Hand-over after the customer visit.

The customer runs neighbourhood shops and wants a last-mile delivery robot: a small driverless vehicle that takes drinks, fruit and parcels to homes in the surrounding housing compound. Shop staff will look after it. They need 100 a year.

It shares paths, gates and lifts with residents. It may be 850 mm long, 720 mm wide and 850 mm high over everything, and must turn round in a 1.1 m passage. It carries 30 kg, including a carton of 300 x 280 x 220 mm. Its own mass should be 30 kg, because two people lift it into a van.

It works outdoors, in rain, for 8 hours on a charge at 3 km/h, and reaches 10 km/h on clear stretches. Fully loaded, it climbs and holds on 15 degree ramps, crosses 20 mm thresholds with 60 mm of ground clearance, and survives driving off a 100 mm kerb. Chargers at the shops are 24 V.

The customer opens the cargo space by phone. It must stay locked without power, and staff need a way in when the battery is flat. The open door stays where it is left and takes a 100 N push at its edge. In an emergency stop the load pushes forward with 240 N.

Bystanders must be able to stop the robot from either side, without relying on software. If it breaks down, one person rolls it away. It must see people close by, and kerb edges before its wheels get there.

Their navigation is tied to one 16-line lidar, which needs a clear view all round: 103 mm across, 81 mm high, 0.83 kg, with a central 1/4-20 thread 7.1 mm deep and two 4 mm dowel holes 88.9 mm apart.

We build light electric vehicles and machinery, with our own machining, sheet-metal, welding, plastics and assembly departments. Outside suppliers cover castings, forgings, mouldings, extrusions, rubber, gears, surface treatment and electronics.

## Design

**Turning round in 1.1 m**

The passage settles the running gear. Steered front wheels at 30 degrees on a 510 mm wheelbase turn on a radius of 510 / sin 30 = 1,020 mm, so they need over 2 m. Two driven wheels with castors can spin, but a 240 mm castor wheel with 40 mm of trail sweeps a 320 mm circle. Two of those fill 640 of my 720 mm. A 100 mm castor fits, but needs a push of 1.3 times its load to climb a 20 mm threshold.

I therefore take four fixed, driven wheels and turn by running the two sides at different speeds. With 240 x 60 pneumatic tyres, 510 mm wheelbase and 570 mm track, the robot sweeps about 0.96 m. There is no suspension; the tyres' air does that work.

Turning is the hard load. I expect the robot to weigh about 34.5 kg, so loaded it is 64.5 kg, or 158 N a wheel. At a friction of 0.8 each tyre can resist with 126 N. The scrub acts 255 mm from the centre and the drive 285 mm, which leaves 84 N of drive per wheel: 84 x 0.12 = 10.1 N m. The 15 degree ramp asks only 64.5 x 9.81 x sin 15 x 0.12 = 19.7 N m of all four together. A threshold asks 158 x 0.066 = 10.5 N m of a wheel that climbs unaided.

**Four drives between two flanks**

A direct-drive hub motor would have to give 10 N m at walking pace, 66 rpm, where it runs inefficiently. I prefer a bought 24 V, 315 W gearmotor inboard, with a 25:1 planetary gearbox. It gives 0.45 x 25 x 0.89 = 10.0 N m rated and 21 N m peak. At 6,700 rpm the wheel turns at 268 rpm, which is 12.1 km/h. A 1 N m spring-applied brake on the motor holds 25 N m at the wheel. Opposite drives leave 48 mm between their tails, enough for the leads.

The gearbox must not carry the wheel. A 15 mm C45 axle runs in its own turned 6061 housing, in a double-row bearing and a tail bearing 46.5 mm apart. Off the kerb I allow 1,510 N on a wheel, 34.5 mm outside the first bearing. That bearing takes 1,510 x 81 / 46.5 = 2.63 kN of its 5.4 kN static rating, and the tail takes 1.12 of 2.3 kN. The axle sees 52 N m, or 157 MPa.

The chassis is a closed, welded tub of 5052 aluminium: 1.5 mm floor and top, 3 mm sides. Steel at these thicknesses would weigh almost three times as much. Welding pulls the sides about, so each drive's seat is a ring welded in with stock left on it. It is faced, bored and drilled afterwards, in line with the ring opposite.

**Cargo above, electronics below**

Battery, drivers and computer lie in the tub, where their weight is low. A 2.5 mm deck closes it, with a sealed hatch as the cargo floor. A lid on top would be the obvious way into the bay, but it would have to carry the lidar and its cables over a hinge. I put the door at the rear. Its opening is 312 x 246 mm, and the bay behind is 330 mm wide and 367 mm deep. The threshold stands 63 mm above the cargo floor, so a carton is lifted over it.

Four 20 x 20 slotted uprights carry the roof plate. An ABS liner stands on the deck between them, and two level hoops round it pass the 240 N push into the uprights. Eight knees, welded into the tub, support the deck's ledge.

At 100 a year I vacuum form the large skins: ASA for panels, door and band, PC-ABS for the dome. That asks for draft, rounded corners and a gentle crown. Stiffening ribs are laser-cut sheet, bonded in. The panels hang on pegs, and the roof stands 0.3 mm over a finger on each rib, so two people can lift the robot by its side panels. The hub covers, 400 alike, get a simple injection mould.

**A door for strangers**

The door wraps round both rear corners and swings 100 degrees on two gooseneck arms. A 100 N push at its edge puts 50 N on each arm with a lever of about 436 mm. The 10 x 6 mm neck then sees about 220 MPa in plain bending, and I estimate 350 MPa in its inside corners. That calls for 7075-T6, at about 503 MPa yield. Disc springs press each pivot with 460 N on two friction faces: 2 x 460 x 0.2 x 5 mm = 0.9 N m a hinge, 1.8 N m in all.

The latch is a bought motor lock with a self-locking screw. Its bolt has to draw the door onto a seal that presses with 45 N. At the striker that is 45 x 222 / 424 plus 4 N of hinge friction, so 28 N. Through the bolt's bevel I estimate 45 N, against 60 N rated. A key cylinder in the rear band pulls the bolt by a Bowden cable when the battery is flat.

**Eyes, wiring and rain**

The lidar stands on three pillars on the ribbed roof, so the dome carries none of it. Its window begins 1 mm above the crown. Four cameras look out through the dome. A kerb sensor sees the ground from 0.5 m ahead of the tyres, and a drop sensor in the nose covers the strip before that. Another in the tail sees the ground from 0.05 m behind the tyres. Seven ultrasonic rangers look forward, back and out of the band's flanks.

The 750 Wh battery feeds a breaker, fuses and a contactor, then the four drivers. All three stop buttons sit in series in a hard-wired chain that cuts the drives and closes the brakes. A key position "push" opens the brakes with the drives dead.

No cable crosses a driven joint or the door hinge. Cables pass the deck in glands 18 mm high. Water that gets behind the panels leaves through eight scuppers, whose sills lie 2.5 mm below the deck's top.

**Putting it together and getting back in**

The tub is welded, machined and coated. Then come drives, electronics, deck with uprights, band, door, liner, panels, roof, dome and wheels. Through the hatch a straight driver reaches every floor nut; drivers, chopper and computer run on under the deck and slide their far feet beneath hooked studs. A drive comes out sideways once its leads are unplugged and its wheel and four screws are off. The dome's four screws are reached through the open door.

**Against the brief**

- Size: met, 750 x 644 x 762 mm. Passage: to be tested; it sweeps 0.96 m about its middle, but off-centre cargo shifts the point it spins on.
- Own mass: missed. Wheels 3.7, drives 7.5, chassis 5.7, frame 2.8, shells 5.8, battery 3.9, electronics 4.1 and fasteners 1.0 make about 34.5 kg, cables not counted. Two people can still lift it, but the side panels' foot gives them only an 8 mm lip, so handholds have to be added. No cheap change saves 4.5 kg; will the customer accept that, or load by ramp?
- Carton: met; its 300 x 220 mm face passes the 312 x 246 mm opening. Payload of 30 kg: to be tested with the kerb drop.
- Speed: met, 12.1 km/h. Eight hours: to be tested; 750 Wh at an estimated 92 W gives 8.2, a thin margin that an ageing pack soon loses; a larger one has to be sized.
- Ramp: met, climbing and holding: 19.7 N m against 40 rated and 100 braked. Thresholds: torque suffices at peak; grip to be tested.
- Ground clearance: met, 71 mm under the strap screws' tips.
- Kerb drop: to be tested. The bearings keep a factor of 2, but the deck's front strip comes near yield in a simple estimate; it needs a finer sum or a stiffener before release.
- Door: opening by phone, the push at mid-height, holding position and flat-battery release work on paper; to be tested. Near a corner the push loads one arm more; that share must be worked out, as an arm yields at 503 / 350 = 1.4 times an even one. Locked without power: met, by the self-locking screw.
- Load push of 240 N: to be tested; the hoops see about 19 MPa if they share it. The carton ends about 40 mm below the upper hoop, so the lower one may take nearly all: some 38 MPa, close to ABS's yield. It must be made wider.
- Stops: met, with a mushroom button 612 mm up on each flank of the dome. On the right, the small button 124 mm above the ground might not be found or reached in time by itself.
- Rolling away: missed. With charge in the battery the brakes open, but all four fixed tyres must scrub in every turn, which is heavy for one person when the robot is loaded. A flat battery needs 24 V at the charging socket to open the brakes. Each shop needs a steerable trolley that lifts one axle, with a 24 V pack for that socket, limited to its 7 A. On the ramp a loaded robot pulls with 19.7 / 0.12 = 164 N, so "push" must open the brakes only while a switch on the trolley's handle is held. Letting go must lock the trolley's wheels too: two wet tyres, at a friction of say 0.4, hold only 2 x 158 x 0.4 x cos 15 = 122 N. The trolley's lift, its wheel locks and the switch's way into the brake circuit have still to be worked out. Until then "push" is for level ground only, as it leaves the brakes open.
- 24 V charging: missed; the shops' chargers must suit a 25.9 V lithium pack. Its seven cells fill at 7 x 4.2 = 29.4 V, so chargers that end lower need a step-up stage behind the socket; whether they start without sensing a battery must be checked. The customer has to name the chargers before that stage can be sized. Lidar mounting: met. Its level view is clear all round; whether its lowest lines clear the dome is to be tested. The dome leaves them about 16 degrees below level; the customer has to name their angle. Rain: to be tested.
- Seeing kerbs and people: to be tested. Without the tail's drop sensor, reversing would rely on a level camera to find kerb edges. It has its own USB port on the computer, as the hub's seven are taken. Without a ranger in each of the band's flanks, the sides would rely on cameras and lidar. These three draw about 2 of the 92 W.

Two points stay open. Spinning on dry paving uses the whole rated torque, so long spins heat the motors; the drivers must limit them to a time still to be worked out. And with a rigid chassis, a wheel can go light on uneven ground, so climbing and braking on three must be tested.

The model that follows has neither the trolley with its brake switch nor a step-up stage for charging. Both must be settled before its release.

design.py (build123d, millimetres) builds the pieces and their assembly, and ends with product, the parts list, where each made piece names the folder of its shop programs. Its other words: bodies: what moves as one, the first standing still; joins: how the copies of a body hold; joints: a tree, each at 0 in the pose drawn; after: joints that move first; holds_by: the pair that keeps a setting, or hand, or load; stops: copies that meet at the end of a range; couples: gears, screws, belts and cables; rolls: how it runs on the floor; cables: drawn only; order: each copy with the way it comes from, and how far; show: about six seconds of the product at work; along: threaded on before the wire is fixed; carries: the load of its use; yearly: how many are made in a year; spec: the ratings, loads, sizes and flows of such a product; drives: what moves each axis; tools: tool points with their payload; unit: two parts of one bought reducer or screw. Part 1 of 4:

FILE: design.py
"""Four-wheel last-mile delivery robot: welded aluminium chassis, four inboard gearmotors, vacuum-formed body, rear cargo door, lidar dome."""

import functools
import math

from build123d import *


X, Y, Z = Vector(1, 0, 0), Vector(0, 1, 0), Vector(0, 0, 1)  # forward, left, up
ON_BASE = (Align.CENTER, Align.CENTER, Align.MIN)
HANGING = (Align.CENTER, Align.CENTER, Align.MAX)


def sin(angle):
    return math.sin(math.radians(angle))


def cos(angle):
    return math.cos(math.radians(angle))


def tan(angle):
    return math.tan(math.radians(angle))


def polar(radius, angle):
    return radius * cos(angle), radius * sin(angle)


def four(x, y):
    return [(x, -y), (x, y), (-x, -y), (-x, y)]


# ---- Standard parts
CLEAR = {3: 3.4, 4: 4.5, 5: 5.5}  # ISO 273 clearance holes
PITCH = {3: 0.5, 4: 0.7, 5: 0.8, 12: 1.75}
BUTTON_HEAD = {3: (5.7, 1.65, 2), 4: (7.6, 2.2, 2.5), 5: (9.5, 2.75, 3)}  # ISO 7380: across, high, key
CAP_HEAD = {4: (7, 4, 3), 5: (8.5, 5, 4), 6.35: (9.5, 6.35, 4.8)}  # ISO 4762, and 1/4-20 UNC
LOCKNUT = {4: (7, 3.2, 5), 5: (8, 4.7, 6.2), 12: (18, 10.8, 14.4)}  # flats, hexagon, overall
CLINCH = {3: (4.2, 6.3, 1.5), 4: (5.4, 7.9, 2), 5: (6.4, 8.7, 2)}  # hole, body across, body high
BLIND_NUT = {3: (3.8, 9.6, 5.3), 4: (5.2, 11.2, 6.8), 5: (6, 11.2, 7)}  # closed clinch nuts: barrel, overall, thread
WASHER = {4: (9, 4.3, 0.8), 5: (10, 5.3, 1)}  # ISO 7089: outside, bore, thick
BONDED_SEAL = {4: (7.2, 4.1, 1), 5: (9, 5.1, 1)}
STUD_D, STUD_L = 4, 12  # flush-head clinch stud
HOOK_STUD_D, HOOK_HEAD, HOOK_PLAY = 7.2, (7, 1.5), 0.1  # clinch keyhole stud: shank, head, and its play over a foot
GLANDS, GLAND_H, GLAND_THREAD_L, GLAND_NUT_H = {12: 15, 20: 24}, 18, 9, 5  # IEC 62444, pitch 1.5: thread, and flats

# ---- Running gear
WHEELBASE, TRACK = 510, 570
TYRE_R, TYRE_W, BEAD_R, TREAD_DEPTH, SIPES, SIPE_SLANT = 120, 60, 75, 2, 48, 22
GROOVE_AT, GROOVE_W, SIDEWALL_RIB = 4.5, 2.5, (91, 28, 1.4)  # either side of the crown; the rib's radius, place and half width
RIM_R, RIM_HALF, RIM_FLANGE, SPOKES, SPOKE_W, SPOKE_HALF = 80, 21, 3, 6, 12, 9
HUB_D, HUB_IN, HUB_OUT, HUB_BOSS_D, HUB_PROUD, HUB_RIB = 28, -17, 13, 38, 0.5, (4, 3, 22)  # from the wheel's middle plane
RING_R, RING_BORE_R, RING_SEAT, RING_H, COVER_WALL, COVER_CROWN = 57, 38.5, 31, 6, 2, 37
COVER_SCREWS = [polar(48, angle) for angle in (0, 120, 240)]  # under the ring
HOOK_ANGLES, HOOK_R, HOOK_T, HOOK_W, HOOK_BARB, PRY_NOTCH = (30, 150, 270), 48, 1.2, 8, 0.8, (6, 3.5)

# ---- Chassis
SHEET, TUB_T, SIDE_T = 2, 1.5, 3
EDGE_BREAK = 0.3  # on the cut edges of sides and cowl that a hand meets
FLOOR_Z, TOP_Z, HALF_WIDTH = 88, 212, 229
NOSE_X, NOSE_R, FLOOR_END = 283, (TOP_Z - FLOOR_Z) / 2, 260
TAIL_X, TAIL_R = -322, 40
INSIDE_Z, FLANK_Y = FLOOR_Z + TUB_T, HALF_WIDTH + SIDE_T
RAIL_W, RAIL_H, RAIL_R, RAIL_WALL, RAIL_WRAP = 12, 16, 5, 1.5, 155
FITTING_X, FITTING_Z, FITTING_D, FITTING_FLATS, FITTING_L = 63, {"stop": 124, "key": 150, "charge": 176}, 16, 14, 28
VENT_AT, VENT_D = (-144, -210), 12
SIDE_TAB_X, SIDE_TAB_W, SIDE_TAB_PLAY = 190, 20, 0.2  # the floor's tabs in the sides, behind the wheels
DROP_ANGLE, DROP_FACE, DROP_WEDGE, DROP_TILT = 10, (104, 16, 3), (72, 12), 25  # the strip in the nose, so far below level; its window looks further down
DROP_BODY, DROP_SCREWS = (60, 9, 16), [(-44, 0), (44, 0)]
TAIL_SENSOR_Z = 140  # its twin on the flat tail
COWL_OPENING = (410, 344, 50)  # long, wide, corner
KNEE_X, KNEE_FOOT, KNEE_RELIEF = 86, 22, 4
DECK, DECK_T = (458, 384, 19), 2.5
DECK_Z = TOP_Z + DECK_T

# ---- Wheel drive; z runs outward from the housing's flange
FLANGE_RING_D, FLANGE_RING_T, FLANGE_RING_BORE, RING_LEAD_IN = 88, 5.5, 56, 1.2  # 56 H8
PORTS, PORT_D, PORT_PLAY, PORT_LOBE_R = [(-WHEELBASE / 2, TYRE_R), (WHEELBASE / 2, TYRE_R)], 61, 0.2, 48
WHEEL_Z, HUB_GAP, HOUSING_L = TRACK / 2 - FLANK_Y - FLANGE_RING_T, 2, 70
HOUSING_OUT = WHEEL_Z + HUB_IN - HUB_GAP
HOUSING_IN, HOUSING_NOSE_D, HOUSING_NECK_D, HOUSING_BORE = HOUSING_OUT - HOUSING_L, 37, 38, 32.02  # 32 H7
# The wheel's plane lies 34.5 outside the wheel bearing, and the tail bearing 46.5 inside it. Off a 100 mm kerb, loaded, a wheel takes 1510 N:
# 2.63 kN on the wheel bearing (C0 5.4 kN) and 1.12 kN on the tail bearing (C0 2.3 kN), a static safety of 2 on both.
BEARING_BORE, BEARING_D, BEARING_W, INNER_RING_D, SEAT_D = 15, 32, 13, 20.4, 15.006  # 3002-2RS, double row, on 15 k5
TAIL_BORE, TAIL_W, TAIL_RING_D, TAIL_SEAT_D = 20, 7, 23.6, 20.006  # 6804-2RS on 20 k5
BEARING_Z, TAIL_Z = HOUSING_OUT - 22, HOUSING_IN + 4.5
CIRCLIP_GROOVE_D, CIRCLIP_GROOVE_W, CIRCLIP_T = 33.7, 1.3, 1.2  # DIN 472, 32
CIRCLIP_Z = (BEARING_Z - CIRCLIP_GROOVE_W, BEARING_Z + BEARING_W)
SLEEVE_D, SEAL_D, SEAL_W = 20, 32.2, 7  # DIN 3760, 20 x 32 x 7, with its press allowance
FLANGE_D, FLANGE_T, SPIGOT_D, SPIGOT_L = 84, 6, 55.95, 6.5
ORING_BORE, ORING_CORD, ORING_GROOVE_W, ORING_Z = 53, 2, 2.7, -3.2
FLANGE_SCREWS = [polar(37, angle) for angle in (30, 150, 210, 330)]
GEARBOX_SCREWS = [polar(22.5, angle) for angle in (0, 90, 180, 270)]
MOTOR_D, RATIO, PILOT_D, OUTPUT_D, OUTPUT_KEY, OUTPUT_KEY_L, ROTOR_SHAFT_D = 52, 25, 32, 12, 4, 16, 8  # pilot 32 h7
GEARBOX_L, MOTOR_L, BRAKE_L, ENCODER_L, ENCODER_D = 56, 80, 22, 14, 44
MOTOR_Z = HOUSING_IN - GEARBOX_L
BRAKE_Z = MOTOR_Z - MOTOR_L
ENCODER_Z = BRAKE_Z - BRAKE_L
AXLE_IN, AXLE_OUT, AXLE_HEAD_D, AXLE_D, AXLE_THREAD = HOUSING_IN + 4, WHEEL_Z + 33.5, 22, 14.97, 12
AXLE_SHOULDER, AXLE_RELIEF_D, AXLE_RELIEF_W = WHEEL_Z + HUB_OUT - 2, 9.4, 3
AXLE_BORE_L, AXLE_KEYWAY_L, AXLE_KEYWAY_TO, RUN_OUT_D, RUN_OUT_W = 22.5, 18, 7.8, 16.6, 4  # DIN 6885, 12 bore
AXLE_HEAD_L, AXLE_WAIST_D, AXLE_HOLLOW = 25, 18, (8, 42)
SET_SCREW_Z, SET_SCREW_ANGLE, SET_SCREW_WAY = AXLE_IN + 13, 135, 5  # M4, and the hole for its key
KEY_W, KEY_L, KEY_DEPTH, KEY_Z = 5, 25, 3, WHEEL_Z - 3  # DIN 6885 A 5 x 5 x 25
SLEEVE_L, SLEEVE_EDGE, WASHER_T, LEAD_IN = WHEEL_Z + HUB_IN - CIRCLIP_Z[1], 0.3, 2.5, 0.5

# ---- Body; its middle lies BODY_X ahead of the chassis'
BODY_X, CORNER_X, CORNER_Y, CORNER_R, CROWN = 5, 213, 172, 62, 4
BODY_Z0, BODY_Z1, BODY_TUCK, FOOT_R, SHOULDER_R = 266, 546, 7, 8, 14
WALL, DRAFT, SHELF, SHELF_Y = 2.8, 3, 60, 192
SEAM_X, FRONT_X, DOOR_X = 224, 225, -227
NOTCH_Z, NOTCH_R = 445, 10
BAND_TOP, BAND_INSET, BAND_R, BAND_WALL, BAND_PLAY = 261, 18, 6, 2.9, 2
BAND_OPENING, BAND_HOLE = (DECK[0] + 2 * BAND_PLAY, DECK[1] + 2 * BAND_PLAY, DECK[2] + BAND_PLAY), 16.5
BAND_SCREWS = [(x, y) for x in (-140, 0, 140) for y in (-204, 204)]
BAND_Z, RANGER_Y, BARREL_D, BARREL_PITCH, BARREL_L, BEZEL_T = 238, 130, 16, 26, 14, 5
SOUNDER_X, FLANK_RANGER_X, CYLINDER_L = -40, 40, 28  # the sounder on the left flank, a ranger on each; the release lock's cylinder
DRAIN_X, DRAIN_Y, DRAIN = 190, 120, (10, 4)  # scuppers under the band's foot, two in each face: wide, high
BAND_SEAL_H, BAND_SEAL_LEG, BAND_SEAL_GRIP = 6, (2, 5), 0.2  # on the band's rim
SILL_T, SILL_PLAY, GLUE = 3, 0.5, 0.1  # bond line

# ---- Upper frame and cargo bay
POST, POST_X, POST_Y, POST_CORE, POST_TAP_L = 20, 200, 178, 4.2, 14  # 20 x 20 profile, slot 6
SLOT_W, SLOT_LIP, SLOT_ROOM, SLOT_DEPTH = 6.2, 1.8, 11, 6.1
ROOF_Z, ROOF, ROOF_FLANGE, ROOF_RELIEF = 548, (444, 380, 6), (356, 25), 2.5
ROOF_RIB, ROOF_RIB_L, ROOF_RIB_HOLE, ROOF_RIB_STUDS = 20, 364, 11, (-172, -115, 115, 172)  # angle 20 x 20 x 2
ROOF_TOP = ROOF_Z + SHEET
ANGLE_LEG, ANGLE_HOLE, ANGLE_T = 28, 18, 3
POST_IN_X, POST_OUT_X, POST_IN_Y, POST_OUT_Y = POST_X - POST / 2, POST_X + POST / 2, POST_Y - POST / 2, POST_Y + POST / 2
DECK_SCREWS, ANGLE_SCREWS = four(60, 183), four(POST_IN_X - ANGLE_HOLE, POST_Y)
RIB_T, RIB_EDGE_Y, RIB_BAY_Y, RIB_NOTCH_Y = 5, 194, 212, 224
PEG_Z, PEG_D, PEG_HEAD_D, PEG_PLAY, PANEL_HOOK, PANEL_LIFT = (280, 515), 9, 13, 0.4, (9.5, 6, 12), 11  # hook: behind, below and above the peg
KEEPER_W, KEEPER_PLAY = 20, 0.3  # the finger on each rib that the roof holds down
RIB_WINDOW, RIB_WINDOW_X, RIB_WINDOW_Z = (96, 22), 247, (352, 460)  # in the front ribs
PEG_L, BUSH_BORE, BUSH_FLANGE_T, BUSH_EDGE = 7.2, 5.1, 1, 0.2
LINER_FRONT_X, LINER_FRONT_T, BAY_SEAL_W, BAY_SEAL_T, BAY_SEAL_GAP = 157, 3, 6, 3, 2
LINER_T, LINER_R, LINER_HALF, LINER_X, LINER_TOP = 2, 4, 167, (-POST_OUT_X + 1, LINER_FRONT_X + LINER_FRONT_T), ROOF_Z - BAY_SEAL_GAP
HOOP_Z, HOOP_W, HOOP_FRONT_W, HOOP_LUG, HOOP_PLAY = (345, 480), 20, 18, 12, 0.4
HATCH_X, HATCH_WAY, HATCH_SEAL_W, HATCH_SEAL_T, HATCH_SCREW_LINE, HATCH_LAP = -26, (308, 276, 12), 7, 3, 16, 22
HATCH_GRIP, HATCH_GRIP_ANGLE = (110, 35), 120
HATCH_SCREWS = [*((HATCH_X + x, side * (HATCH_WAY[1] / 2 + HATCH_SCREW_LINE)) for x in (-124, 0, 124) for side in (-1, 1)),
                *((HATCH_X + x, y) for x, y in four(HATCH_WAY[0] / 2 + HATCH_SCREW_LINE, 75))]
DOORWAY, DOORWAY_Z, DOORWAY_SCREW_Z = (312, 246, 20), 405, (250, 498)
DOOR_SEAL_W, DOOR_SEAL_T, DOOR_SEAL_GAP = 8, 6, 4
DOOR_SKIN_X = -POST_OUT_X - SHEET - DOOR_SEAL_GAP - SHEET
DOOR_SKIN, EDGE_RIB_Z, EDGE_RIB_T = (342, 276, 30), (282, 527), 3
GROMMET_HOLE, GROMMET_GRIP, GROMMET_LIP = 18, 0.4, 21
ROOF_WAY, RANGER_WAY, LATCH_WAY, BAND_WAY = (186, 55), (186, -55), (-115, -177), (-115, 177)
ROOF_LEADS, RANGER_LEADS, TWO_LEADS = [polar(4, angle) for angle in (0, 90, 180, 270)], [(0, 0)], [(-2, 0), (2, 0)]  # in their glands
SMALL_WAYS, SMALL_GLAND, LARGE_GLAND = [RANGER_WAY, LATCH_WAY, BAND_WAY], 12, 20

# ---- Door hinges and latch
PIVOT, HINGE_Z, DOOR_SWING = (-206, 222), (330, 465), 100
ARM_T, ARM_W, ARM_R, ARM_KNEE, ARM_WRIST, ARM_HUB_D, ARM_PAD_W = 6, 10, 27, 283, 222, 13, 14
ARM_FILLET = 3  # in the gooseneck's inside corners
PANEL_RELIEF_R = 24  # round the pivot, where the door's ribs swing past the side panel's edge
ARM_BORE, PIVOT_D, PIVOT_FLANGE_D = 7, 6.95, 13
FRICTION_T, DISC, DISCS, DISC_STACK = 1, (14, 7.2, 0.8), 4, 3.9  # DIN 2093 A 14; the stack is 4.4 free and presses with 460 N
PIVOT_L = BUSH_FLANGE_T + 2 * FRICTION_T + ARM_T + DISC_STACK
ARM_SCREWS, STRIKER_SCREWS = [(-240, 194), (-240, 114)], [(-240, -194), (-240, -170)]
STOP_R, STOP_ANGLE, STOP_D, STOP_HOLE, STOP_L, STOP_SLOT = 24, 297, 6, 5.98, 12, 7
HINGE_T, HINGE_R, HINGE_DROP, HINGE_SCREW_Z, HINGE_END, HINGE_BEND_END = 4, 5, 27, -19, 212, 185
SETTING = 1.5  # each way, in the slots of the hinge rails and the striker
LATCH_AT, LATCH_CASE, LATCH_SCREWS, BOLT, BOLT_THROW = (-205, -202, HINGE_Z[1] + 1), (28, 28, 52), (-62, -78), (12, 10), 18
BOLT_GUIDE, BOLT_NUT, BOLT_PLAY, STRIKER_BAR = 12, 18, 0.3, 6.2
STRIKER_T, BOLT_LEAD_IN, FERRULE, RELEASE_Z, LATCH_LEAD_Z = 3, (8, 13), (8, 10), -44, -18  # lead-in: across, along the bolt
BOWDEN_R, BOWDEN_X = 30, -135  # the release cable's bends, and where it rises to the latch
# The seal leaves a released door 3 mm ajar, the switch trips at 6 +-1, and the bolt catches from 8.3 on.
DOOR_SWITCH, SWITCH_FOOT, SWITCH_EYE, SWITCH_GAP, SWITCH_TRIP = (10, 14, 14), (16, 3), 8, 1.5, 6  # head; foot; the sensing face's middle from the frame

# ---- Dome and lidar
DOME_RING, DOME_RING_T, DOME_RING_HOLE = (195, 166, 50), 4, (420, 370, 70)
DOME_Z, DOME_WALL = ROOF_TOP + DOME_RING_T + GLUE, 2.8
# height, half length, half width, fullness, lean from upright
DOME_ROWS = [(DOME_Z, 245, 216, 5, 7), (572, 241, 213, 4.7, 14), (590, 235, 208, 4.3, 20), (612, 224, 199, 3.9, 28), (635, 207, 185, 3.4, 39),
             (657, 183, 164, 3, 51), (676, 151, 137, 2.6, 63), (690, 113, 105, 2.3, 73), (697, 82, 78, 2.1, 80), (699, 62, 62, 2, 85)]
GUSSET, TAB_Z, FRONT_TAB_Y, TAB_W, TAB_TIP, TAB_HEAD, TAB_PLAY, TAB_SLOT = 120, 516, 140, 12, 10, (24, 5), 0.3, 3
DOME_TABS = [(BODY_X + x, side * y) for x, y in ((LINER_FRONT_X - SHEET / 2, FRONT_TAB_Y), (-POST_OUT_X - 1.5 * SHEET, POST_Y)) for side in (-1, 1)]
INSERT_D, INSERT_FLANGE = 7, (12, 1)
MUSHROOM_X, MUSHROOM_ROW, MUSHROOM_D, MUSHROOM_GASKET, MUSHROOM_Z, MUSHROOM_NUT_Z = -60, 3, 40, 3, 2.2, -3.3  # on each flank
GASKET_LINE, GASKET_W, GASKET_T = (209, 171, 30), 10, 3.5
LIDAR_D, LIDAR_Z, LIDAR_BASE_H, LIDAR_WINDOW_H, LIDAR_CAP_H, LIDAR_HOLE = 103, 681, 19, 47, 15, 105
LIDAR_DOWELS, LIDAR_SCREW, LIDAR_SCREW_L = [(0, -44.45), (0, 44.45)], 6.35, 9.5  # 1/4-20 and two dowels 3.5 inch apart
DOWEL_D, DOWEL_L, DOWEL_PRESS = 4, 8, 0.02  # the round dowel
DIAMOND_D, DIAMOND_L, DIAMOND_LAND, DIAMOND_W, DIAMOND_SHANK_D = 3.98, 5.2, 0.8, 3.5, 3  # the other is a diamond pin, head 4 f7 and shank 3 m6
LIDAR_DOWEL_HOLES = dict(zip((DOWEL_D - DOWEL_PRESS, DIAMOND_SHANK_D - DOWEL_PRESS), LIDAR_DOWELS))
LIDAR_THREAD_L, LIDAR_DOWEL_DEPTH, LIDAR_GLAND, LIDAR_LEAD_Z = 7.1, 5.5, (9, 10), 6.5  # the lead leaves the side of the base
LIDAR_PLATE_WINDOWS, LIDAR_PLATE_WINDOW_D = [polar(29, angle) for angle in (60, 180, 300)], 26
LIDAR_PLATE_T, LIDAR_LOBE_W, COLLAR_D, COLLAR_BORE, COLLAR_T = 4, 24, 122, 101.5, 2
CROWN_UNDER = DOME_ROWS[-1][0] - DOME_WALL * sin(DOME_ROWS[-1][4])
PILLARS, PILLAR_D, PILLAR_TAP_L, PILLAR_DRILL_L = [polar(66, angle) for angle in (0, 120, 240)], 12, 12, 15
PILLAR_L = LIDAR_Z - LIDAR_PLATE_T - ROOF_TOP - SHEET
CAMERAS = {"right": (-90, 4, 174), "left": (90, 4, 174), "rear": (180, 4, 194), "high": (0, 5, 165), "low": (0, 2, 225)}  # heading, dome row, reach of the lens
# The low one is the kerb sensor: its 45 degree field clears the dome's hole and the body's shoulder, and sees the pavement from 0.5 m ahead of the tyres on.
# The drop sensor in the nose, 35 degrees down with a field of 120 x 60, sees it from 0.04 to 1.5 m ahead, and both wheel tracks from 0.08 m.
# The one in the tail, 25 degrees down, sees it from 0.05 m behind the tyres, and both wheel tracks from 0.07 m.
CAMERA_TILT, KERB_SNOUT_D = {"low": 20}, 9  # below level; its optics
EYE_D, LARGE_EYE_D, EYE_T = 19, 32, 2
EYES = {"right": (EYE_D, 0.4), "left": (EYE_D, 0.4), "rear": (EYE_D, 0.4), "low": (EYE_D, 0.4), "high": (LARGE_EYE_D, 1.1)}  # across, and the window's depth
CAMERA, LENS_D, LENS_L, CAMERA_SCREWS, CAMERA_FOOT, CAMERA_FOOT_HOLE = (32, 32, 18), 14, 18, (-10, 10), 24, 15

# ---- Battery, board and bought electrical units
BATTERY, BATTERY_RAIL, BATTERY_PLAY = (150, 230, 70), 20, 1
STRAP_T, STRAP_W, STRAP_END, STRAP_SCREWS = 1.5, 84, 136, four(29, 128)
STRAP_WINDOW, STRAP_WINDOW_Y, LEG_WINDOW = (58, 52, 8), 38, (40, 52, 8)
PAD, PAD_Y, PAD_GAP = (80, 24, 5), 100, 3.5
STRAP_Z, STRAP_Y = INSIDE_Z + BATTERY[2] + PAD_GAP, BATTERY[1] / 2 + BATTERY_PLAY
BOARD, BOARD_T, BOARD_SCREWS, STANDOFF_L = (88, 150, 3), 1.6, [(x, y) for x in (-36, 36) for y in (-69, 0, 69)], 8
BOARD_Z = STRAP_Z + STANDOFF_L
BOARD_PLUGS = {"supply": (-37, 58), "rear rangers": (-37, 44), "can left": (-37, 28), "coil": (-37, 12), "can right": (-37, -13), "latch": (-37, -31), "rear brakes": (-37, -52),
               "dome stop": (37, 52), "computer": (37, 36), "rangers": (37, 12), "sounder": (37, -11), "stop": (37, -21), "key": (37, -36), "front brakes": (37, -53)}
# Each kind of circuit has a plug of its own, longer or wider than every other of its class, so that none enters another's socket.
PLUGS = {"Power plug": (21, 10), "Motor plug": (17, 13), "Encoder plug": (17, 5), "CAN plug": (14, 6), "Data plug": (13, 6.5), "Signal plug": (11, 7), "Feed plug": (10, 8), "Low-volt plug": (9, 9)}
POWER_24, PHASES, ENCODER, CAN, LINK, CONTROL, FEED_24, FEED_12 = PLUGS
PLUG_IN, PLUG_OUT, PLUG_GRIP, CAP_OUT = 7, 10, 0.06, 3
UNITS = {  # size, holes for M4 studs, keyed sockets on top
    "Battery": (BATTERY, [], {"out": (-61, 105, POWER_24), "charge": (61, -95, FEED_24), "key": (61, -65, CONTROL)}),
    "Motor driver": ((90, 56, 26), [(-40, 0), (40, 0)], {"motor": (33, 17, PHASES), "in": (-33, 17, POWER_24), "out": (-8, 17, POWER_24),
                                                         "encoder": (33, -18, ENCODER), "can in": (-35, -18, CAN), "can out": (-11, -18, CAN)}),
    "Breaker": ((44, 58, 40), [(-17, -24), (-17, 24)], {"in": (8, -19, POWER_24), "out": (8, 19, POWER_24)}),
    "Fuse box": ((46, 110, 34), [(18, -50), (18, 50)], {"in": (-10, 44, POWER_24), "drives": (-10, 20, POWER_24), "converter": (-10, -2, FEED_24), "board": (-10, -21, FEED_24), "roof": (-10, -40, FEED_24)}),
    "Contactor": ((48, 48, 52), [(-19, 0), (19, 19)], {"in": (11, -1, POWER_24), "left": (-11, 15, POWER_24), "right": (-11, -15, POWER_24), "coil": (13, -17, CONTROL)}),
    "Brake chopper": ((100, 32, 30), [(-45, 0), (45, 0)], {"bus": (-16, 0, POWER_24)}),
    "Converter": ((64, 56, 22), [(-27, 0), (27, 0)], {"in": (-20, -19, FEED_24), "out": (0, -19, FEED_12), "spare": (20, -19, FEED_12)}),
    "Computer": ((100, 160, 50), four(45, 75), {"power": (-38, -45, FEED_12), "can": (-38, -15, CAN), "tail": (-38, -2, LINK), "drop": (-38, 10, LINK), "ethernet": (-38, 35, LINK), "usb": (-38, 60, LINK)}),
    "Router": ((82, 72, 24), [(-36, 0), (36, 0)], {"power": (28, -26, FEED_12), "ethernet": (28, 24, LINK), "lidar": (0, -26, LINK)}),
    "USB hub": ((96, 40, 18), [(-43, 0), (43, 0)], {"receiver": (-38, 12, LINK), "rear": (-19, 12, LINK), "inertial": (0, 12, LINK), "right": (19, 12, LINK), "left": (38, 12, LINK),
                                                    "power": (-38, -12, FEED_12), "low": (-13, -12, LINK), "high": (13, -12, LINK), "computer": (38, -12, LINK)}),
    "Satellite receiver": ((66, 44, 18), [(-28, 0), (28, 0)], {"usb": (22, -12, LINK), "antenna": (-22, -12, CONTROL)}),
    "Inertial unit": ((44, 44, 22), [(-17, -17), (17, 17)], {"usb": (0, 13, LINK)}),
    "Satellite antenna": ((70, 70, 20), [(-29, 0), (29, 0)], {}),
}
# These reach in under the deck. Their far feet (+x) slide under hook studs, and only their near feet take nuts, so that every floor nut stands in the service opening.
HOOKED, HOOK_SLIDE = ("Motor driver", "Brake chopper", "Computer"), 9
UNIT_FOOT_T, UNIT_POCKET_D = 3, 13
FLOOR_UNITS = {"Battery-1": (0, 0, 0), **{f"Motor driver-{k + 1}": (x, y, 0 if x > 0 else 180) for k, (x, y) in enumerate(four(151, 118))},
               "Breaker-1": (-123, 57, 0), "Fuse box-1": (-173, 30, 0), "Contactor-1": (-123, 0, 0), "Brake chopper-1": (59, 175, 90), "Converter-1": (-135, -57, 0), "Computer-1": (156, 0, 0)}
ROOF_UNITS = {"Converter-2": (115, -62, 0), "Router-1": (-135, 85, 0), "USB hub-1": (105, 72, 90), "Satellite receiver-1": (-85, -125, 0),
              "Inertial unit-1": (0, 0, 0), "Satellite antenna-1": (-150, -62, 0)}

# ---- Places
ON_BODY = Pos(BODY_X, 0, 0)
WHEELS = ["front right", "front left", "rear right", "rear left"]
DRIVES = [Plane((x, y, TYRE_R), x_dir=X, z_dir=Y * y).location for x, y in four(WHEELBASE / 2, FLANK_Y + FLANGE_RING_T)]
HUBS = [drive * Pos(0, 0, WHEEL_Z) for drive in DRIVES]
UNIT_AT = {name: Location((x, y, z), (0, 0, turn)) for units, z in ((FLOOR_UNITS, INSIDE_Z), (ROOF_UNITS, ROOF_TOP)) for name, (x, y, turn) in units.items()}
FLIP = Rot(180, 0, 0)


def facing(point, way):
    """A place whose z points the given way, and whose x is level."""
    way = Vector(way)
    return Plane(point, x_dir=Z.cross(way) if abs(way.Z) < 0.99 else X, z_dir=way).location


def kind(copy):
    return copy.rpartition("-")[0]


def is_hooked(name, hole):
    return name in HOOKED and hole[0] > 0


def unit_studs(units, hooks=False):
    return [tuple((UNIT_AT[name] * Pos(*hole)).position)[:2] for name in units for hole in UNITS[kind(name)][1] if is_hooked(kind(name), hole) == hooks]


def shifted(points):
    return [(x + BODY_X, y) for x, y in points]


def crown_point(across, along, inset):
    """On a crowned face of the body: how far out it lies at that distance from its middle, and its heading there."""
    radius = along / sin(CROWN) + CORNER_R - inset
    heading = math.degrees(math.asin(across / radius))
    return radius * cos(heading) - along / tan(CROWN), heading


def on_band(across, heading):
    """A place on the band's front (0), left (90), rear (180) or right (-90) face, so far to the left of its middle."""
    reach, along = (CORNER_Y, CORNER_X) if heading % 180 else (CORNER_X, CORNER_Y)
    out, turn = crown_point(across, along, BAND_INSET - (BAND_Z - TOP_Z) * tan(DRAFT))
    return Rot(0, 0, heading) * facing((reach + out, across, BAND_Z), (cos(turn) * cos(DRAFT), sin(turn) * cos(DRAFT), -sin(DRAFT)))


def on_dome_flank(x, row):
    """A place on the dome's left flank."""
    z, half_length, half_width, fullness, lean = DOME_ROWS[row]
    y = half_width * (1 - abs(x / half_length) ** fullness) ** (1 / fullness)
    out = Vector(math.copysign(abs(x / half_length) ** (fullness - 1), x) / half_length, (y / half_width) ** (fullness - 1) / half_width).normalized()
    return facing((x, y, z), out * cos(lean) + Z * sin(lean))


def on_post(x, y, z, way):
    """A place on the face of the upright at x, y that looks the given way."""
    return facing(Vector(x + BODY_X, y, z) + way * POST / 2, way)


def camera_tilt(name):
    return CAMERA_TILT.get(name, 0)


def camera_height(name):
    """Along its bracket, up to the axis that passes through the middle of its hole in the dome."""
    (_, row, reach), tilt = CAMERAS[name], camera_tilt(name)
    z, half_length = DOME_ROWS[row][:2]
    return (z + (half_length - reach) * tan(tilt) + (LENS_L + CAMERA[2]) * sin(tilt) - ROOF_TOP) / cos(tilt)


def camera_foot(name):
    """Where the face of that camera's bracket meets the sensor plate; x is its heading."""
    (heading, _, reach), tilt = CAMERAS[name], camera_tilt(name)
    return Rot(0, 0, heading) * Pos(reach - (LENS_L + CAMERA[2]) * cos(tilt) - camera_height(name) * sin(tilt), 0, ROOF_TOP)


def on_bracket(name):
    return Rot(0, camera_tilt(name), 0) * facing((0, 0, camera_height(name)), X)


def eye(name):
    """On the dome, in front of that camera."""
    heading, row, _ = CAMERAS[name]
    z, half_length, half_width, _, lean = DOME_ROWS[row]
    return Rot(0, 0, heading) * facing((half_width if heading % 180 else half_length, 0, z), (cos(lean), 0, sin(lean)))


SET_SCREW = Rot(0, 0, SET_SCREW_ANGLE) * facing((AXLE_HEAD_D / 2, 0, SET_SCREW_Z), X)
RANGERS = [*(on_band(y, 0) for y in (-RANGER_Y, 0, RANGER_Y)), *(on_band(y, 180) for y in (-RANGER_Y, RANGER_Y)), on_band(-FLANK_RANGER_X, 90), on_band(FLANK_RANGER_X, -90)]
SOUNDER, RELEASE = on_band(-SOUNDER_X, 90), on_band(0, 180)
MUSHROOMS = [on_dome_flank(MUSHROOM_X, MUSHROOM_ROW), Rot(0, 0, 180) * on_dome_flank(-MUSHROOM_X, MUSHROOM_ROW)]  # left, right
BAND_FITTINGS = [*RANGERS, SOUNDER, RELEASE]
ROOF_RIBS = [Pos(PILLARS[0][0], 0, ROOF_TOP), Pos(PILLARS[1][0], 0, ROOF_TOP) * Rot(0, 0, 180)]
RIB_STUDS = [(rib.position.X, y) for rib in ROOF_RIBS for y in ROOF_RIB_STUDS]
CAMERA_AT = {name: camera_foot(name) * on_bracket(name) for name in CAMERAS}
CAMERA_FEET = [tuple((camera_foot(name) * Pos(-SHEET - CAMERA_FOOT_HOLE, y)).position)[:2] for name in CAMERAS for y in CAMERA_SCREWS]
POSTS = four(POST_X, POST_Y)
ANGLE_SEATS = [on_post(x, y, DECK_Z + ANGLE_HOLE, -X * x / POST_X) for x, y in POSTS]
PEG_SEATS = [*(on_post(x, y, z, -X * x / POST_X) for x, y in POSTS for z in PEG_Z), *(on_post(x, y, z, -Y * y / POST_Y) for x, y in POSTS[:2] for z in PEG_Z)]
DOORWAY_SEATS = [on_post(x, y, z, -X) for x, y in POSTS[2:] for z in DOORWAY_SCREW_Z]
HINGE_SEATS = [on_post(x, POST_Y, z + HINGE_SCREW_Z, Y) for z in HINGE_Z for x in (-POST_X, POST_X)]
LATCH_SEATS = [on_post(-POST_X, -POST_Y, LATCH_AT[2] + drop, -Y) for drop in LATCH_SCREWS]
DOME_SEATS = [*(facing((BODY_X + LINER_FRONT_X, y, TAB_Z), -X) for _, y in DOME_TABS[:2]), *(on_post(x, y, TAB_Z, -X) * Pos(0, 0, SHEET) for x, y in POSTS[2:])]
STRIKER_Z, RIB_FLOAT = HINGE_Z[1] + ARM_T - STRIKER_T, (PEG_L - BUSH_FLANGE_T - RIB_T) / 2
SWITCH_Z = STRIKER_Z - SWITCH_GAP - DOOR_SWITCH[1] - SWITCH_FOOT[0] / 2
SWITCH_SEAT = on_post(-POST_X, -POST_Y, SWITCH_Z, -X)
SLOT_NUT_SEATS = ANGLE_SEATS + PEG_SEATS + DOORWAY_SEATS + HINGE_SEATS + LATCH_SEATS + [seat * Pos(0, 0, -SHEET) for seat in DOME_SEATS[2:]] + [SWITCH_SEAT]
ARM_BOLTS = [ON_BODY * Pos(x, y, z) for z in HINGE_Z for x, y in ARM_SCREWS]
STRIKER_BOLTS = [ON_BODY * Pos(x, y, HINGE_Z[1]) for x, y in STRIKER_SCREWS]
SWITCH_AT = SWITCH_SEAT * Pos(0, 0, SHEET)
SILL_X = -POST_OUT_X - SHEET - SILL_PLAY
DRAINS = [*(((x, y * 0.9 * DECK[1] / 2), (x, y * (CORNER_Y + CORNER_R))) for x, y in four(DRAIN_X, 1)),  # from inside the opening to outside the foot
          *(((x * 0.9 * DECK[0] / 2, y), (x * (CORNER_X + CORNER_R), y)) for x, y in four(1, DRAIN_Y))]
DROP_WAY = Vector(cos(DROP_ANGLE), 0, -sin(DROP_ANGLE))
DROP_AT = facing(Vector(NOSE_X, 0, FLOOR_Z + NOSE_R) + DROP_WAY * NOSE_R, DROP_WAY)
DROP_SEATS = [DROP_AT * Pos(x, y) for x, y in DROP_SCREWS]
TAIL_AT = facing((TAIL_X, 0, TAIL_SENSOR_Z), -X)
TAIL_SEATS = [TAIL_AT * Pos(x, y) for x, y in DROP_SCREWS]
SERVICE_WAY = (0, BAND_Z + 2)  # in the door frame, in line with the release lock's screw


# ================================================================ Sketches that several pieces use

def half_section(points):
    """The outline (radius, z) of a round piece."""
    with BuildSketch(Plane.XZ) as section:
        Polygon(*points, align=None)
    return section.sketch


def tube_section(outside, bore, length, edge=0.0):
    r, b = outside / 2, bore / 2
    if not edge:
        return half_section([(b, 0), (r, 0), (r, length), (b, length)])
    return half_section([(b + edge, 0), (r - edge, 0), (r, edge), (r, length - edge), (r - edge, length), (b + edge, length), (b, length - edge), (b, edge)])


def folded(points, radius, thickness):
    """The section of bent sheet along a middle line (x, z)."""
    with BuildSketch(Plane.XZ) as section:
        with BuildLine():
            FilletPolyline(*points, radius=radius + thickness / 2)
        trace(line_width=thickness)
    return section.sketch


def plan(radius, z=0.0, x=CORNER_X, y=CORNER_Y):
    """A rectangle with crowned sides and round corners about (x, y)."""
    quarter = [(x + radius + y * tan(CROWN / 2), 0), *((x + radius * cos(a), y + radius * sin(a)) for a in (CROWN, 45, 90 - CROWN)), (0, y + radius + x * tan(CROWN / 2))]
    half = quarter + [(-u, v) for u, v in quarter[-2::-1]]
    ring = [(u, v, z) for u, v in half + [(u, -v) for u, v in half[-2:0:-1]]]
    return Wire([Edge.make_three_point_arc(ring[k - 1], ring[k], ring[(k + 1) % 16]) for k in range(0, 16, 2)])


def barrel_section(wall):
    """The body's upright section; x = 0 is its widest line."""
    rise, far = 2 * SHELF * tan(DRAFT), -BODY_TUCK - 2 * SHELF
    with BuildSketch() as section:
        with BuildLine():
            ThreePointArc((-BODY_TUCK, BODY_Z0), (0, (BODY_Z0 + BODY_Z1) / 2), (-BODY_TUCK, BODY_Z1))
            Polyline((-BODY_TUCK, BODY_Z1), (far, BODY_Z1 + rise), (far, BODY_Z0 - rise), (-BODY_TUCK, BODY_Z0))
        make_face()
        fillet(section.vertices().sort_by_distance((0, BODY_Z0, 0))[0], FOOT_R)
        fillet(section.vertices().sort_by_distance((0, BODY_Z1, 0))[0], SHOULDER_R)
        if wall:
            offset(amount=-wall, kind=Kind.INTERSECTION)
        split(bisect_by=Plane.YZ.offset(-SHELF))
    return section.face()


def band_section(wall, top):
    with BuildSketch() as section:
        foot = (-BAND_INSET - wall / cos(DRAFT) + wall * tan(DRAFT), TOP_Z + wall)
        Polygon((-SHELF, foot[1]), foot, (foot[0] + (top - foot[1]) * tan(DRAFT), top), (-SHELF, top), align=None)
        fillet(section.vertices().sort_by_distance((*foot, 0))[0], BAND_R - wall)
    return section.face()


def round_the_plan(section):
    """The solid whose side is that section, carried round the body's plan."""
    side = [Edge.make_spline([e @ (k / 6) for k in range(7)], [e % 0, e % 1]) if e.length > 100 else e for e in section.edges() if e.center().X > 0.01 - SHELF]
    faces = [Face(plan(CORNER_R - SHELF, v.Y)) for v in section.vertices() if v.X < 0.01 - SHELF]
    for arc in plan(CORNER_R).edges():
        out = (arc @ 0 - arc.arc_center).normalized()
        start = Plane(arc @ 0, x_dir=out, z_dir=out.cross(Z))
        faces += [Face.revolve(start * e, math.degrees(arc.length / arc.radius), Axis(arc.arc_center, Z)) for e in side]
    return Solid(Shell(faces)).fix()


@functools.cache
def body(wall):
    return round_the_plan(barrel_section(wall))


def dome_section(z, half_length, half_width, fullness, inset):
    points = []
    for angle in range(0, 360, 10):
        reach = (abs(cos(angle)) ** fullness + abs(sin(angle)) ** fullness) ** (-1 / fullness)
        out = Vector(*[math.copysign(abs(v) ** (fullness - 1), v) / half for v, half in ((cos(angle), half_length), (sin(angle), half_width))]).normalized()
        points.append(Vector(half_length * reach * cos(angle), half_width * reach * sin(angle), z) - out * inset)
    return Wire([Edge.make_spline(points, periodic=True, parameters=list(range(37)))])


@functools.cache
def dome(wall, skirt=0):
    """The dome's outside, or with wall its room; skirt carries it on below the rim."""
    rows = [(z - wall * sin(lean), a, b, n, wall * cos(lean)) for z, a, b, n, lean in DOME_ROWS]
    if skirt:
        z, a, b, n, inset = rows[0]
        rows.insert(0, (z - skirt, a, b, n + 0.01 * skirt, inset - skirt * tan(DOME_ROWS[0][4])))
    return Solid.make_loft([dome_section(*row) for row in rows])


# ================================================================ Chassis

def chassis_outline(inset):
    with BuildSketch() as outline:
        with BuildLine():
            top, bottom, tail = TOP_Z - inset, FLOOR_Z + inset, TAIL_X + inset
            ThreePointArc((NOSE_X, bottom), (NOSE_X + NOSE_R - inset, FLOOR_Z + NOSE_R), (NOSE_X, top))
            Polyline((NOSE_X, top), (tail, top), (tail, bottom), (NOSE_X, bottom))
        make_face()
        fillet(outline.vertices().sort_by_distance((tail, top, 0))[0], TAIL_R - inset)
    return outline.sketch


def make_floor():
    with BuildPart() as floor:
        with BuildSketch():
            with Locations((TAIL_X + TUB_T, 0)):
                Rectangle(FLOOR_END - TAIL_X - TUB_T, 2 * HALF_WIDTH, align=(Align.MIN, Align.CENTER))
            with Locations((-SIDE_TAB_X, 0), (SIDE_TAB_X, 0)):  # they put the two sides' ports in line
                Rectangle(SIDE_TAB_W, 2 * FLANK_Y)
            with Locations(*unit_studs(FLOOR_UNITS)):
                Circle(STUD_D / 2, mode=Mode.SUBTRACT)
            with Locations(*unit_studs(FLOOR_UNITS, hooks=True)):
                Circle(HOOK_STUD_D / 2, mode=Mode.SUBTRACT)
            with Locations(*STRAP_SCREWS):
                Circle(CLINCH[5][0] / 2, mode=Mode.SUBTRACT)
            with Locations(VENT_AT):
                Circle(VENT_D / 2 + 0.1, mode=Mode.SUBTRACT)
        extrude(amount=TUB_T)
    return floor.part


def cowl_openings():
    """The opening under the deck and the holes round it."""
    with BuildSketch() as openings:
        with Locations((BODY_X, 0)):
            RectangleRounded(*COWL_OPENING)
        with Locations(*shifted([LATCH_WAY, BAND_WAY])):
            Circle(GLANDS[SMALL_GLAND] / 2 + 2)
        with Locations(*shifted(POSTS)):
            Circle(BUTTON_HEAD[5][0] / 2 + 1.25)
        with Locations(*shifted(DECK_SCREWS + ANGLE_SCREWS)):
            Circle(CLINCH[5][0] / 2)
        with Locations(*shifted(BAND_SCREWS)):
            Circle(CLINCH[4][0] / 2)
    return openings.sketch


def nose_openings():
    """For the drop sensor's body and its two nuts; x runs across the robot."""
    with BuildSketch() as openings:
        SlotOverall(DROP_BODY[0] + 1, DROP_BODY[1] + 1)
        with Locations(*DROP_SCREWS):
            Circle(CLINCH[3][0] / 2)
    return openings.sketch


def make_cowl():
    """Nose, top and tail, rolled from one sheet."""
    with BuildPart() as cowl:
        with BuildSketch(Plane.XZ):
            add(chassis_outline(0))
            add(chassis_outline(TUB_T), mode=Mode.SUBTRACT)
            with Locations((TAIL_X + TUB_T, FLOOR_Z)):
                Rectangle(FLOOR_END - TAIL_X - TUB_T, TUB_T, align=Align.MIN, mode=Mode.SUBTRACT)
        extrude(amount=HALF_WIDTH, both=True)
        with BuildSketch(Plane.XY.offset(TOP_Z)):
            add(cowl_openings())
        extrude(amount=-TUB_T, mode=Mode.SUBTRACT)
        for place in (DROP_AT, TAIL_AT):
            with BuildSketch(Plane(place)):
                add(nose_openings())
            extrude(amount=2 * TUB_T, both=True, mode=Mode.SUBTRACT)
    return cowl.part


def fitting_outline(play=0.0):
    """A 16 mm barrel with two flats, which keep it from turning."""
    with BuildSketch() as outline:
        Circle((FITTING_D + play) / 2)
        Rectangle(FITTING_FLATS + play, 2 * FITTING_D, mode=Mode.INTERSECT)
    return outline.sketch


def side_outline():
    with BuildSketch() as outline:
        add(chassis_outline(0))
        with Locations(*PORTS):
            Circle(PORT_LOBE_R)  # backs the flange ring all round
    return outline.sketch


def make_left_side(fittings=()):
    with BuildPart() as side:
        with BuildSketch():
            add(side_outline())
            with Locations(*PORTS):
                Circle(PORT_D / 2, mode=Mode.SUBTRACT)
                with Locations(*FLANGE_SCREWS):
                    Circle(CLINCH[5][0] / 2, mode=Mode.SUBTRACT)  # drilled through the ring, after welding
            with Locations((-SIDE_TAB_X, FLOOR_Z), (SIDE_TAB_X, FLOOR_Z)):
                Rectangle(SIDE_TAB_W + SIDE_TAB_PLAY, 2 * TUB_T, mode=Mode.SUBTRACT)
            for z in fittings:
                with Locations((FITTING_X, z)):
                    add(fitting_outline(0.3), mode=Mode.SUBTRACT)
        extrude(amount=SIDE_T)
    return side.part


def make_right_side():
    return make_left_side(FITTING_Z.values())


def make_edge_rail():
    """The rounded lip that runs up the tail, along the top and round the nose; a flat-sided tube"""
    tail, top = TAIL_X + RAIL_H / 2, TOP_Z - RAIL_H / 2
    with BuildPart() as rail:
        with BuildLine(Plane.XZ):
            run = FilletPolyline((tail, FLOOR_Z), (tail, top), (NOSE_X, top), radius=TAIL_R - RAIL_H / 2)
            JernArc(run @ 1, run % 1, NOSE_R - RAIL_H / 2, -RAIL_WRAP)
        with BuildSketch(Plane.XY.offset(FLOOR_Z)):
            with Locations((tail, 0)):
                RectangleRounded(RAIL_H, RAIL_W, RAIL_R)
                RectangleRounded(RAIL_H - 2 * RAIL_WALL, RAIL_W - 2 * RAIL_WALL, RAIL_R - RAIL_WALL, mode=Mode.SUBTRACT)
        sweep()
    return rail.part


def make_battery_rail():
    """Stock angle across the floor."""
    with BuildPart() as rail:
        with BuildSketch(Plane.XZ):
            Rectangle(BATTERY_RAIL, SHEET, align=Align.MIN)
            Rectangle(SHEET, BATTERY_RAIL, align=Align.MIN)
        extrude(amount=HALF_WIDTH, both=True)
    return rail.part


def make_knee(foot=INSIDE_Z + SHEET, tip=COWL_OPENING[1] / 2):
    """Stands on a battery rail, and carries the deck's ledge beside the hatch."""
    top, cut = TOP_Z - TUB_T, KNEE_RELIEF
    with BuildPart() as knee:
        with BuildSketch():
            Polygon((HALF_WIDTH - KNEE_FOOT, foot), (HALF_WIDTH - cut, foot), (HALF_WIDTH, foot + cut), (HALF_WIDTH, top - cut), (HALF_WIDTH - cut, top), (tip, top), (tip, top - 2 * cut), align=None)
        extrude(amount=SHEET)
    return knee.part


def make_upright_knee():
    """Stands on the floor, and carries the ledge under an upright's outer face, clear of its foot screw."""
    return make_knee(INSIDE_Z, POST_IN_Y)


def make_battery_strap():
    """Holds the battery down and carries the control board."""
    foot, leg, top = STRAP_T / 2, STRAP_Y + STRAP_T / 2, STRAP_Z - INSIDE_Z + STRAP_T / 2
    with BuildPart() as strap:
        extrude(folded([(-STRAP_END, foot), (-leg, foot), (-leg, top), (leg, top), (leg, foot), (STRAP_END, foot)], STRAP_T, STRAP_T), STRAP_W / 2, both=True)
        with Locations(*[(y, x) for x, y in STRAP_SCREWS]):
            Hole(CLEAR[5] / 2)
        with Locations(*[(y, x) for x, y in BOARD_SCREWS]):
            Hole(CLINCH[3][0] / 2)
        with BuildSketch(Plane.XY.offset(top)):
            with Locations((-STRAP_WINDOW_Y, 0), (STRAP_WINDOW_Y, 0)):
                RectangleRounded(*STRAP_WINDOW)
        extrude(amount=STRAP_T, both=True, mode=Mode.SUBTRACT)
        with BuildSketch(Plane.YZ):
            with Locations((0, (foot + top) / 2)):
                RectangleRounded(*LEG_WINDOW, rotation=90)
        extrude(amount=STRAP_END, both=True, mode=Mode.SUBTRACT)
    return strap.part


def make_battery_pad():
    with BuildPart() as pad:
        Box(*PAD, align=ON_BASE)
    return pad.part


def round_the_hatch(margin):
    """The service opening in the cargo bay's floor, grown by that margin."""
    with BuildSketch() as outline:
        with Locations((HATCH_X, 0)):
            RectangleRounded(HATCH_WAY[0] + 2 * margin, HATCH_WAY[1] + 2 * margin, HATCH_WAY[2] + margin)
    return outline.sketch


GRIP_ROOT = HATCH_X - HATCH_WAY[0] / 2 - HATCH_LAP - 1  # where the grip's bend begins


def hatch_outline():
    with BuildSketch() as outline:
        add(round_the_hatch(HATCH_LAP))
        with Locations(*HATCH_SCREWS):
            Circle(CLEAR[4] / 2, mode=Mode.SUBTRACT)
    return outline.sketch

def make_hatch():
    """The cargo bay's floor; battery, fuses, board and plugs are reached under it. Fingers hook under the grip behind the threshold."""
    width, length = HATCH_GRIP
    heel = GRIP_ROOT - 1.5 * SHEET * tan(HATCH_GRIP_ANGLE / 2)
    tip = (heel - length * cos(HATCH_GRIP_ANGLE), SHEET / 2 + length * sin(HATCH_GRIP_ANGLE))
    with BuildPart() as hatch:
        extrude(hatch_outline(), SHEET)
        extrude(folded([(GRIP_ROOT + 2, SHEET / 2), (heel, SHEET / 2), tip], SHEET, SHEET), width / 2, both=True)
    return hatch.part


def make_hatch_seal():
    """The liner's rim beside it limits its squeeze."""
    with BuildPart() as seal:
        with BuildSketch():
            add(round_the_hatch(1 + HATCH_SEAL_W))
            add(round_the_hatch(1), mode=Mode.SUBTRACT)
        extrude(amount=HATCH_SEAL_T)
    return seal.part


def make_deck():
    with BuildPart() as deck:
        with BuildSketch():
            RectangleRounded(*DECK)
            add(round_the_hatch(0), mode=Mode.SUBTRACT)
            with Locations(*DECK_SCREWS, *ANGLE_SCREWS, *POSTS):
                Circle(CLEAR[5] / 2, mode=Mode.SUBTRACT)
            for ways, gland in ((SMALL_WAYS, SMALL_GLAND), ([ROOF_WAY], LARGE_GLAND)):
                with Locations(*ways):
                    Circle(gland / 2 + 0.1, mode=Mode.SUBTRACT)
            with Locations(*HATCH_SCREWS):
                Circle(CLINCH[4][0] / 2, mode=Mode.SUBTRACT)
        extrude(amount=DECK_T)
    return deck.part


def make_control_board():
    with BuildPart() as board:
        with BuildSketch():
            RectangleRounded(*BOARD)
            with Locations(*BOARD_SCREWS):
                Circle(1.6, mode=Mode.SUBTRACT)
        extrude(amount=BOARD_T)
    return board.part


# ================================================================ Wheel drive

NECK_Z = HOUSING_IN + FLANGE_T
HOUSING_INBOARD = [(MOTOR_D / 2 - LEAD_IN, HOUSING_IN), (MOTOR_D / 2, HOUSING_IN + LEAD_IN), (MOTOR_D / 2, -SPIGOT_L), (SPIGOT_D / 2 - LEAD_IN, -SPIGOT_L),
                   (SPIGOT_D / 2, 1 - SPIGOT_L), (SPIGOT_D / 2, 0), (FLANGE_D / 2 - LEAD_IN, 0), (FLANGE_D / 2, LEAD_IN)]
HOUSING_OUTBOARD = [(FLANGE_D / 2, FLANGE_T - LEAD_IN), (FLANGE_D / 2 - LEAD_IN, FLANGE_T), (HOUSING_NOSE_D / 2, FLANGE_T),
                    (HOUSING_NOSE_D / 2, HOUSING_OUT - LEAD_IN), (HOUSING_NOSE_D / 2 - LEAD_IN, HOUSING_OUT)]


def make_bearing_housing():
    """One bore, cut in one pass, takes the seal, both bearings and the gearbox's pilot, which slide in by hand. Two circlips locate the wheel bearing; the tail bearing floats."""
    bore = HOUSING_BORE / 2
    with BuildPart() as housing:
        revolve(half_section([*HOUSING_INBOARD, *HOUSING_OUTBOARD, (bore + LEAD_IN, HOUSING_OUT), (bore, HOUSING_OUT - LEAD_IN), (bore, HOUSING_IN + LEAD_IN), (bore + LEAD_IN, HOUSING_IN)]), Axis.Z)
        for root, start, width in ((HOUSING_NECK_D, NECK_Z, -SPIGOT_L - NECK_Z), (ORING_BORE, ORING_Z - ORING_GROOVE_W / 2, ORING_GROOVE_W)):
            revolve(tube_section(FLANGE_D, root, width).translate(Z * start), Axis.Z, mode=Mode.SUBTRACT)
        with Locations(*[(0, 0, z) for z in CIRCLIP_Z]):
            Cylinder(CIRCLIP_GROOVE_D / 2, CIRCLIP_GROOVE_W, align=ON_BASE, mode=Mode.SUBTRACT)
        with Locations(*FLANGE_SCREWS):
            Hole(CLEAR[5] / 2)
        with Locations(*GEARBOX_SCREWS):
            Hole(CLEAR[4] / 2)
        with Locations(SET_SCREW):
            Cylinder(SET_SCREW_WAY / 2, MOTOR_D / 2, align=ON_BASE, mode=Mode.SUBTRACT)
    return housing.part


RING_PILOT = [((PORT_D - PORT_PLAY) / 2 - LEAD_IN, -SIDE_T), ((PORT_D - PORT_PLAY) / 2, LEAD_IN - SIDE_T), ((PORT_D - PORT_PLAY) / 2, 0), (FLANGE_RING_D / 2, 0)]


def make_flange_ring():
    """The drive's seat. Its pilot centres it in the side's port, and it is welded round both its edges. On the welded chassis one set-up faces it,
    bores it in line with the ring opposite, and drills the nuts' holes through ring and side; the O-ring seals in its bore."""
    bore = FLANGE_RING_BORE / 2
    with BuildPart() as ring:
        revolve(half_section([(bore, -SIDE_T), *RING_PILOT, (FLANGE_RING_D / 2, FLANGE_RING_T), (bore + RING_LEAD_IN * tan(30), FLANGE_RING_T), (bore, FLANGE_RING_T - RING_LEAD_IN)]), Axis.Z)
        with Locations(*FLANGE_SCREWS):
            Hole(CLINCH[5][0] / 2)
    return ring.part


AXLE_HEAD = [(TAIL_SEAT_D / 2 - LEAD_IN, AXLE_IN), (TAIL_SEAT_D / 2, AXLE_IN + LEAD_IN), (TAIL_SEAT_D / 2, TAIL_Z + TAIL_W), (AXLE_HEAD_D / 2, TAIL_Z + TAIL_W), (AXLE_HEAD_D / 2, AXLE_IN + AXLE_HEAD_L)]
AXLE_SHANK = [(AXLE_WAIST_D / 2, AXLE_IN + AXLE_HEAD_L + (AXLE_HEAD_D - AXLE_WAIST_D) / 2), (AXLE_WAIST_D / 2, BEARING_Z), (SEAT_D / 2, BEARING_Z), (SEAT_D / 2, CIRCLIP_Z[1] - 0.5), (AXLE_D / 2, CIRCLIP_Z[1]),
              (AXLE_D / 2, AXLE_SHOULDER - LEAD_IN), (AXLE_D / 2 - LEAD_IN, AXLE_SHOULDER), (AXLE_THREAD / 2, AXLE_SHOULDER), (AXLE_THREAD / 2, AXLE_OUT - 1.3), (AXLE_THREAD / 2 - 1.3, AXLE_OUT)]


def make_axle():
    """Its head carries the tail bearing and takes the gearbox's keyed shaft, and the slotting tool runs out in a groove behind that keyway; its end is threaded M12."""
    bore, floor, hollow, tip = OUTPUT_D / 2, AXLE_IN + AXLE_BORE_L, AXLE_HOLLOW[0] / 2, AXLE_IN + AXLE_HOLLOW[1]
    inside = [(0, tip), (hollow, tip - hollow * tan(20)), (hollow, floor + (bore - hollow) * tan(20)), (bore, floor), (bore, AXLE_IN + LEAD_IN), (bore + LEAD_IN, AXLE_IN)]
    with BuildPart() as axle:
        revolve(half_section([*AXLE_HEAD, *AXLE_SHANK, (0, AXLE_OUT), *inside]), Axis.Z)
        with BuildSketch(Plane.XY.offset(AXLE_SHOULDER)):
            Circle(AXLE_D / 2)
            Circle(AXLE_RELIEF_D / 2, mode=Mode.SUBTRACT)
        extrude(amount=AXLE_RELIEF_W, mode=Mode.SUBTRACT)
        with Locations((0, 0, AXLE_IN + AXLE_KEYWAY_L)):
            Cylinder(RUN_OUT_D / 2, RUN_OUT_W, align=ON_BASE, mode=Mode.SUBTRACT)
        with Locations((0, 0, AXLE_IN)):
            Box(AXLE_KEYWAY_TO, OUTPUT_KEY, AXLE_KEYWAY_L, align=(Align.MIN, Align.CENTER, Align.MIN), mode=Mode.SUBTRACT)
        with BuildSketch(Plane.YZ.offset(BEARING_BORE / 2 - KEY_DEPTH)):
            with Locations((0, KEY_Z)):
                SlotOverall(KEY_L, KEY_W, rotation=90)
        extrude(amount=KEY_W, mode=Mode.SUBTRACT)
        with Locations(SET_SCREW):
            Hole(2, AXLE_HEAD_D / 2 - 2)
    return axle.part


def make_seal_sleeve():
    """The seal's lip runs on it; it is set in retaining compound, and the wheel nut clamps it between the metal hub and the wheel bearing."""
    with BuildPart() as sleeve:
        revolve(tube_section(SLEEVE_D, BEARING_BORE, SLEEVE_L, SLEEVE_EDGE), Axis.Z)
    return sleeve.part


def make_ring(outside, bore, length, edge=0.0):
    with BuildPart() as ring:
        revolve(tube_section(outside, bore, length, edge), Axis.Z)
    return ring.part


def make_outer_ring(inner_ring, width, land):
    """A bearing's outer ring with its balls and seals."""
    inner, face = inner_ring / 2 + 0.05, BEARING_D / 2 - land
    with BuildPart() as ring:
        revolve(half_section([(inner, 0.3), (face, 0.3), (face, 0), (BEARING_D / 2, 0), (BEARING_D / 2, width), (face, width), (face, width - 0.3), (inner, width - 0.3)]), Axis.Z)
    return ring.part


def make_circlip():
    with BuildPart() as clip:
        with BuildSketch():
            Circle(CIRCLIP_GROOVE_D / 2)
            Circle(CIRCLIP_GROOVE_D / 2 - 2.8, mode=Mode.SUBTRACT)
            Rectangle(CIRCLIP_GROOVE_D, 6, align=(Align.MIN, Align.CENTER), mode=Mode.SUBTRACT)
        extrude(amount=CIRCLIP_T)
    return clip.part


def make_shaft_seal():
    lip, case = SLEEVE_D / 2 - 0.2, SEAL_D / 2
    with BuildPart() as seal:
        revolve(half_section([(case, 0), (case, SEAL_W), (lip + 1, SEAL_W), (lip, 2), (lip + 1, 1), (lip + 2.4, 1), (lip + 2.6, SEAL_W - 1.5), (case - 1.5, SEAL_W - 1.5), (case - 1.5, 0)]), Axis.Z)
    return seal.part


def make_o_ring():
    with BuildPart() as ring:
        Torus((ORING_BORE + ORING_CORD) / 2, ORING_CORD / 2)
    return ring.part


def make_key():
    with BuildPart() as key:
        with BuildSketch(Plane.YZ):
            SlotOverall(KEY_L, KEY_W, rotation=90)
        extrude(amount=KEY_W)
    return key.part


def make_gearbox_case():
    """Ring gear and output bearings of the 52 mm planetary gearbox: pilot 32, four M4 on a 45 circle."""
    shaft, pilot, r = OUTPUT_D / 2 + 0.03, PILOT_D / 2, MOTOR_D / 2
    with BuildPart() as case:
        revolve(half_section([(shaft, 3), (pilot - LEAD_IN, 3), (pilot, 3 - LEAD_IN), (pilot, 0), (r, 0), (r, -GEARBOX_L), (r - 4, -GEARBOX_L), (r - 4, -16), (shaft, -16)]), Axis.Z)
        with Locations(*GEARBOX_SCREWS):
            Cylinder(2, 12, align=HANGING, mode=Mode.SUBTRACT)
    return case.part
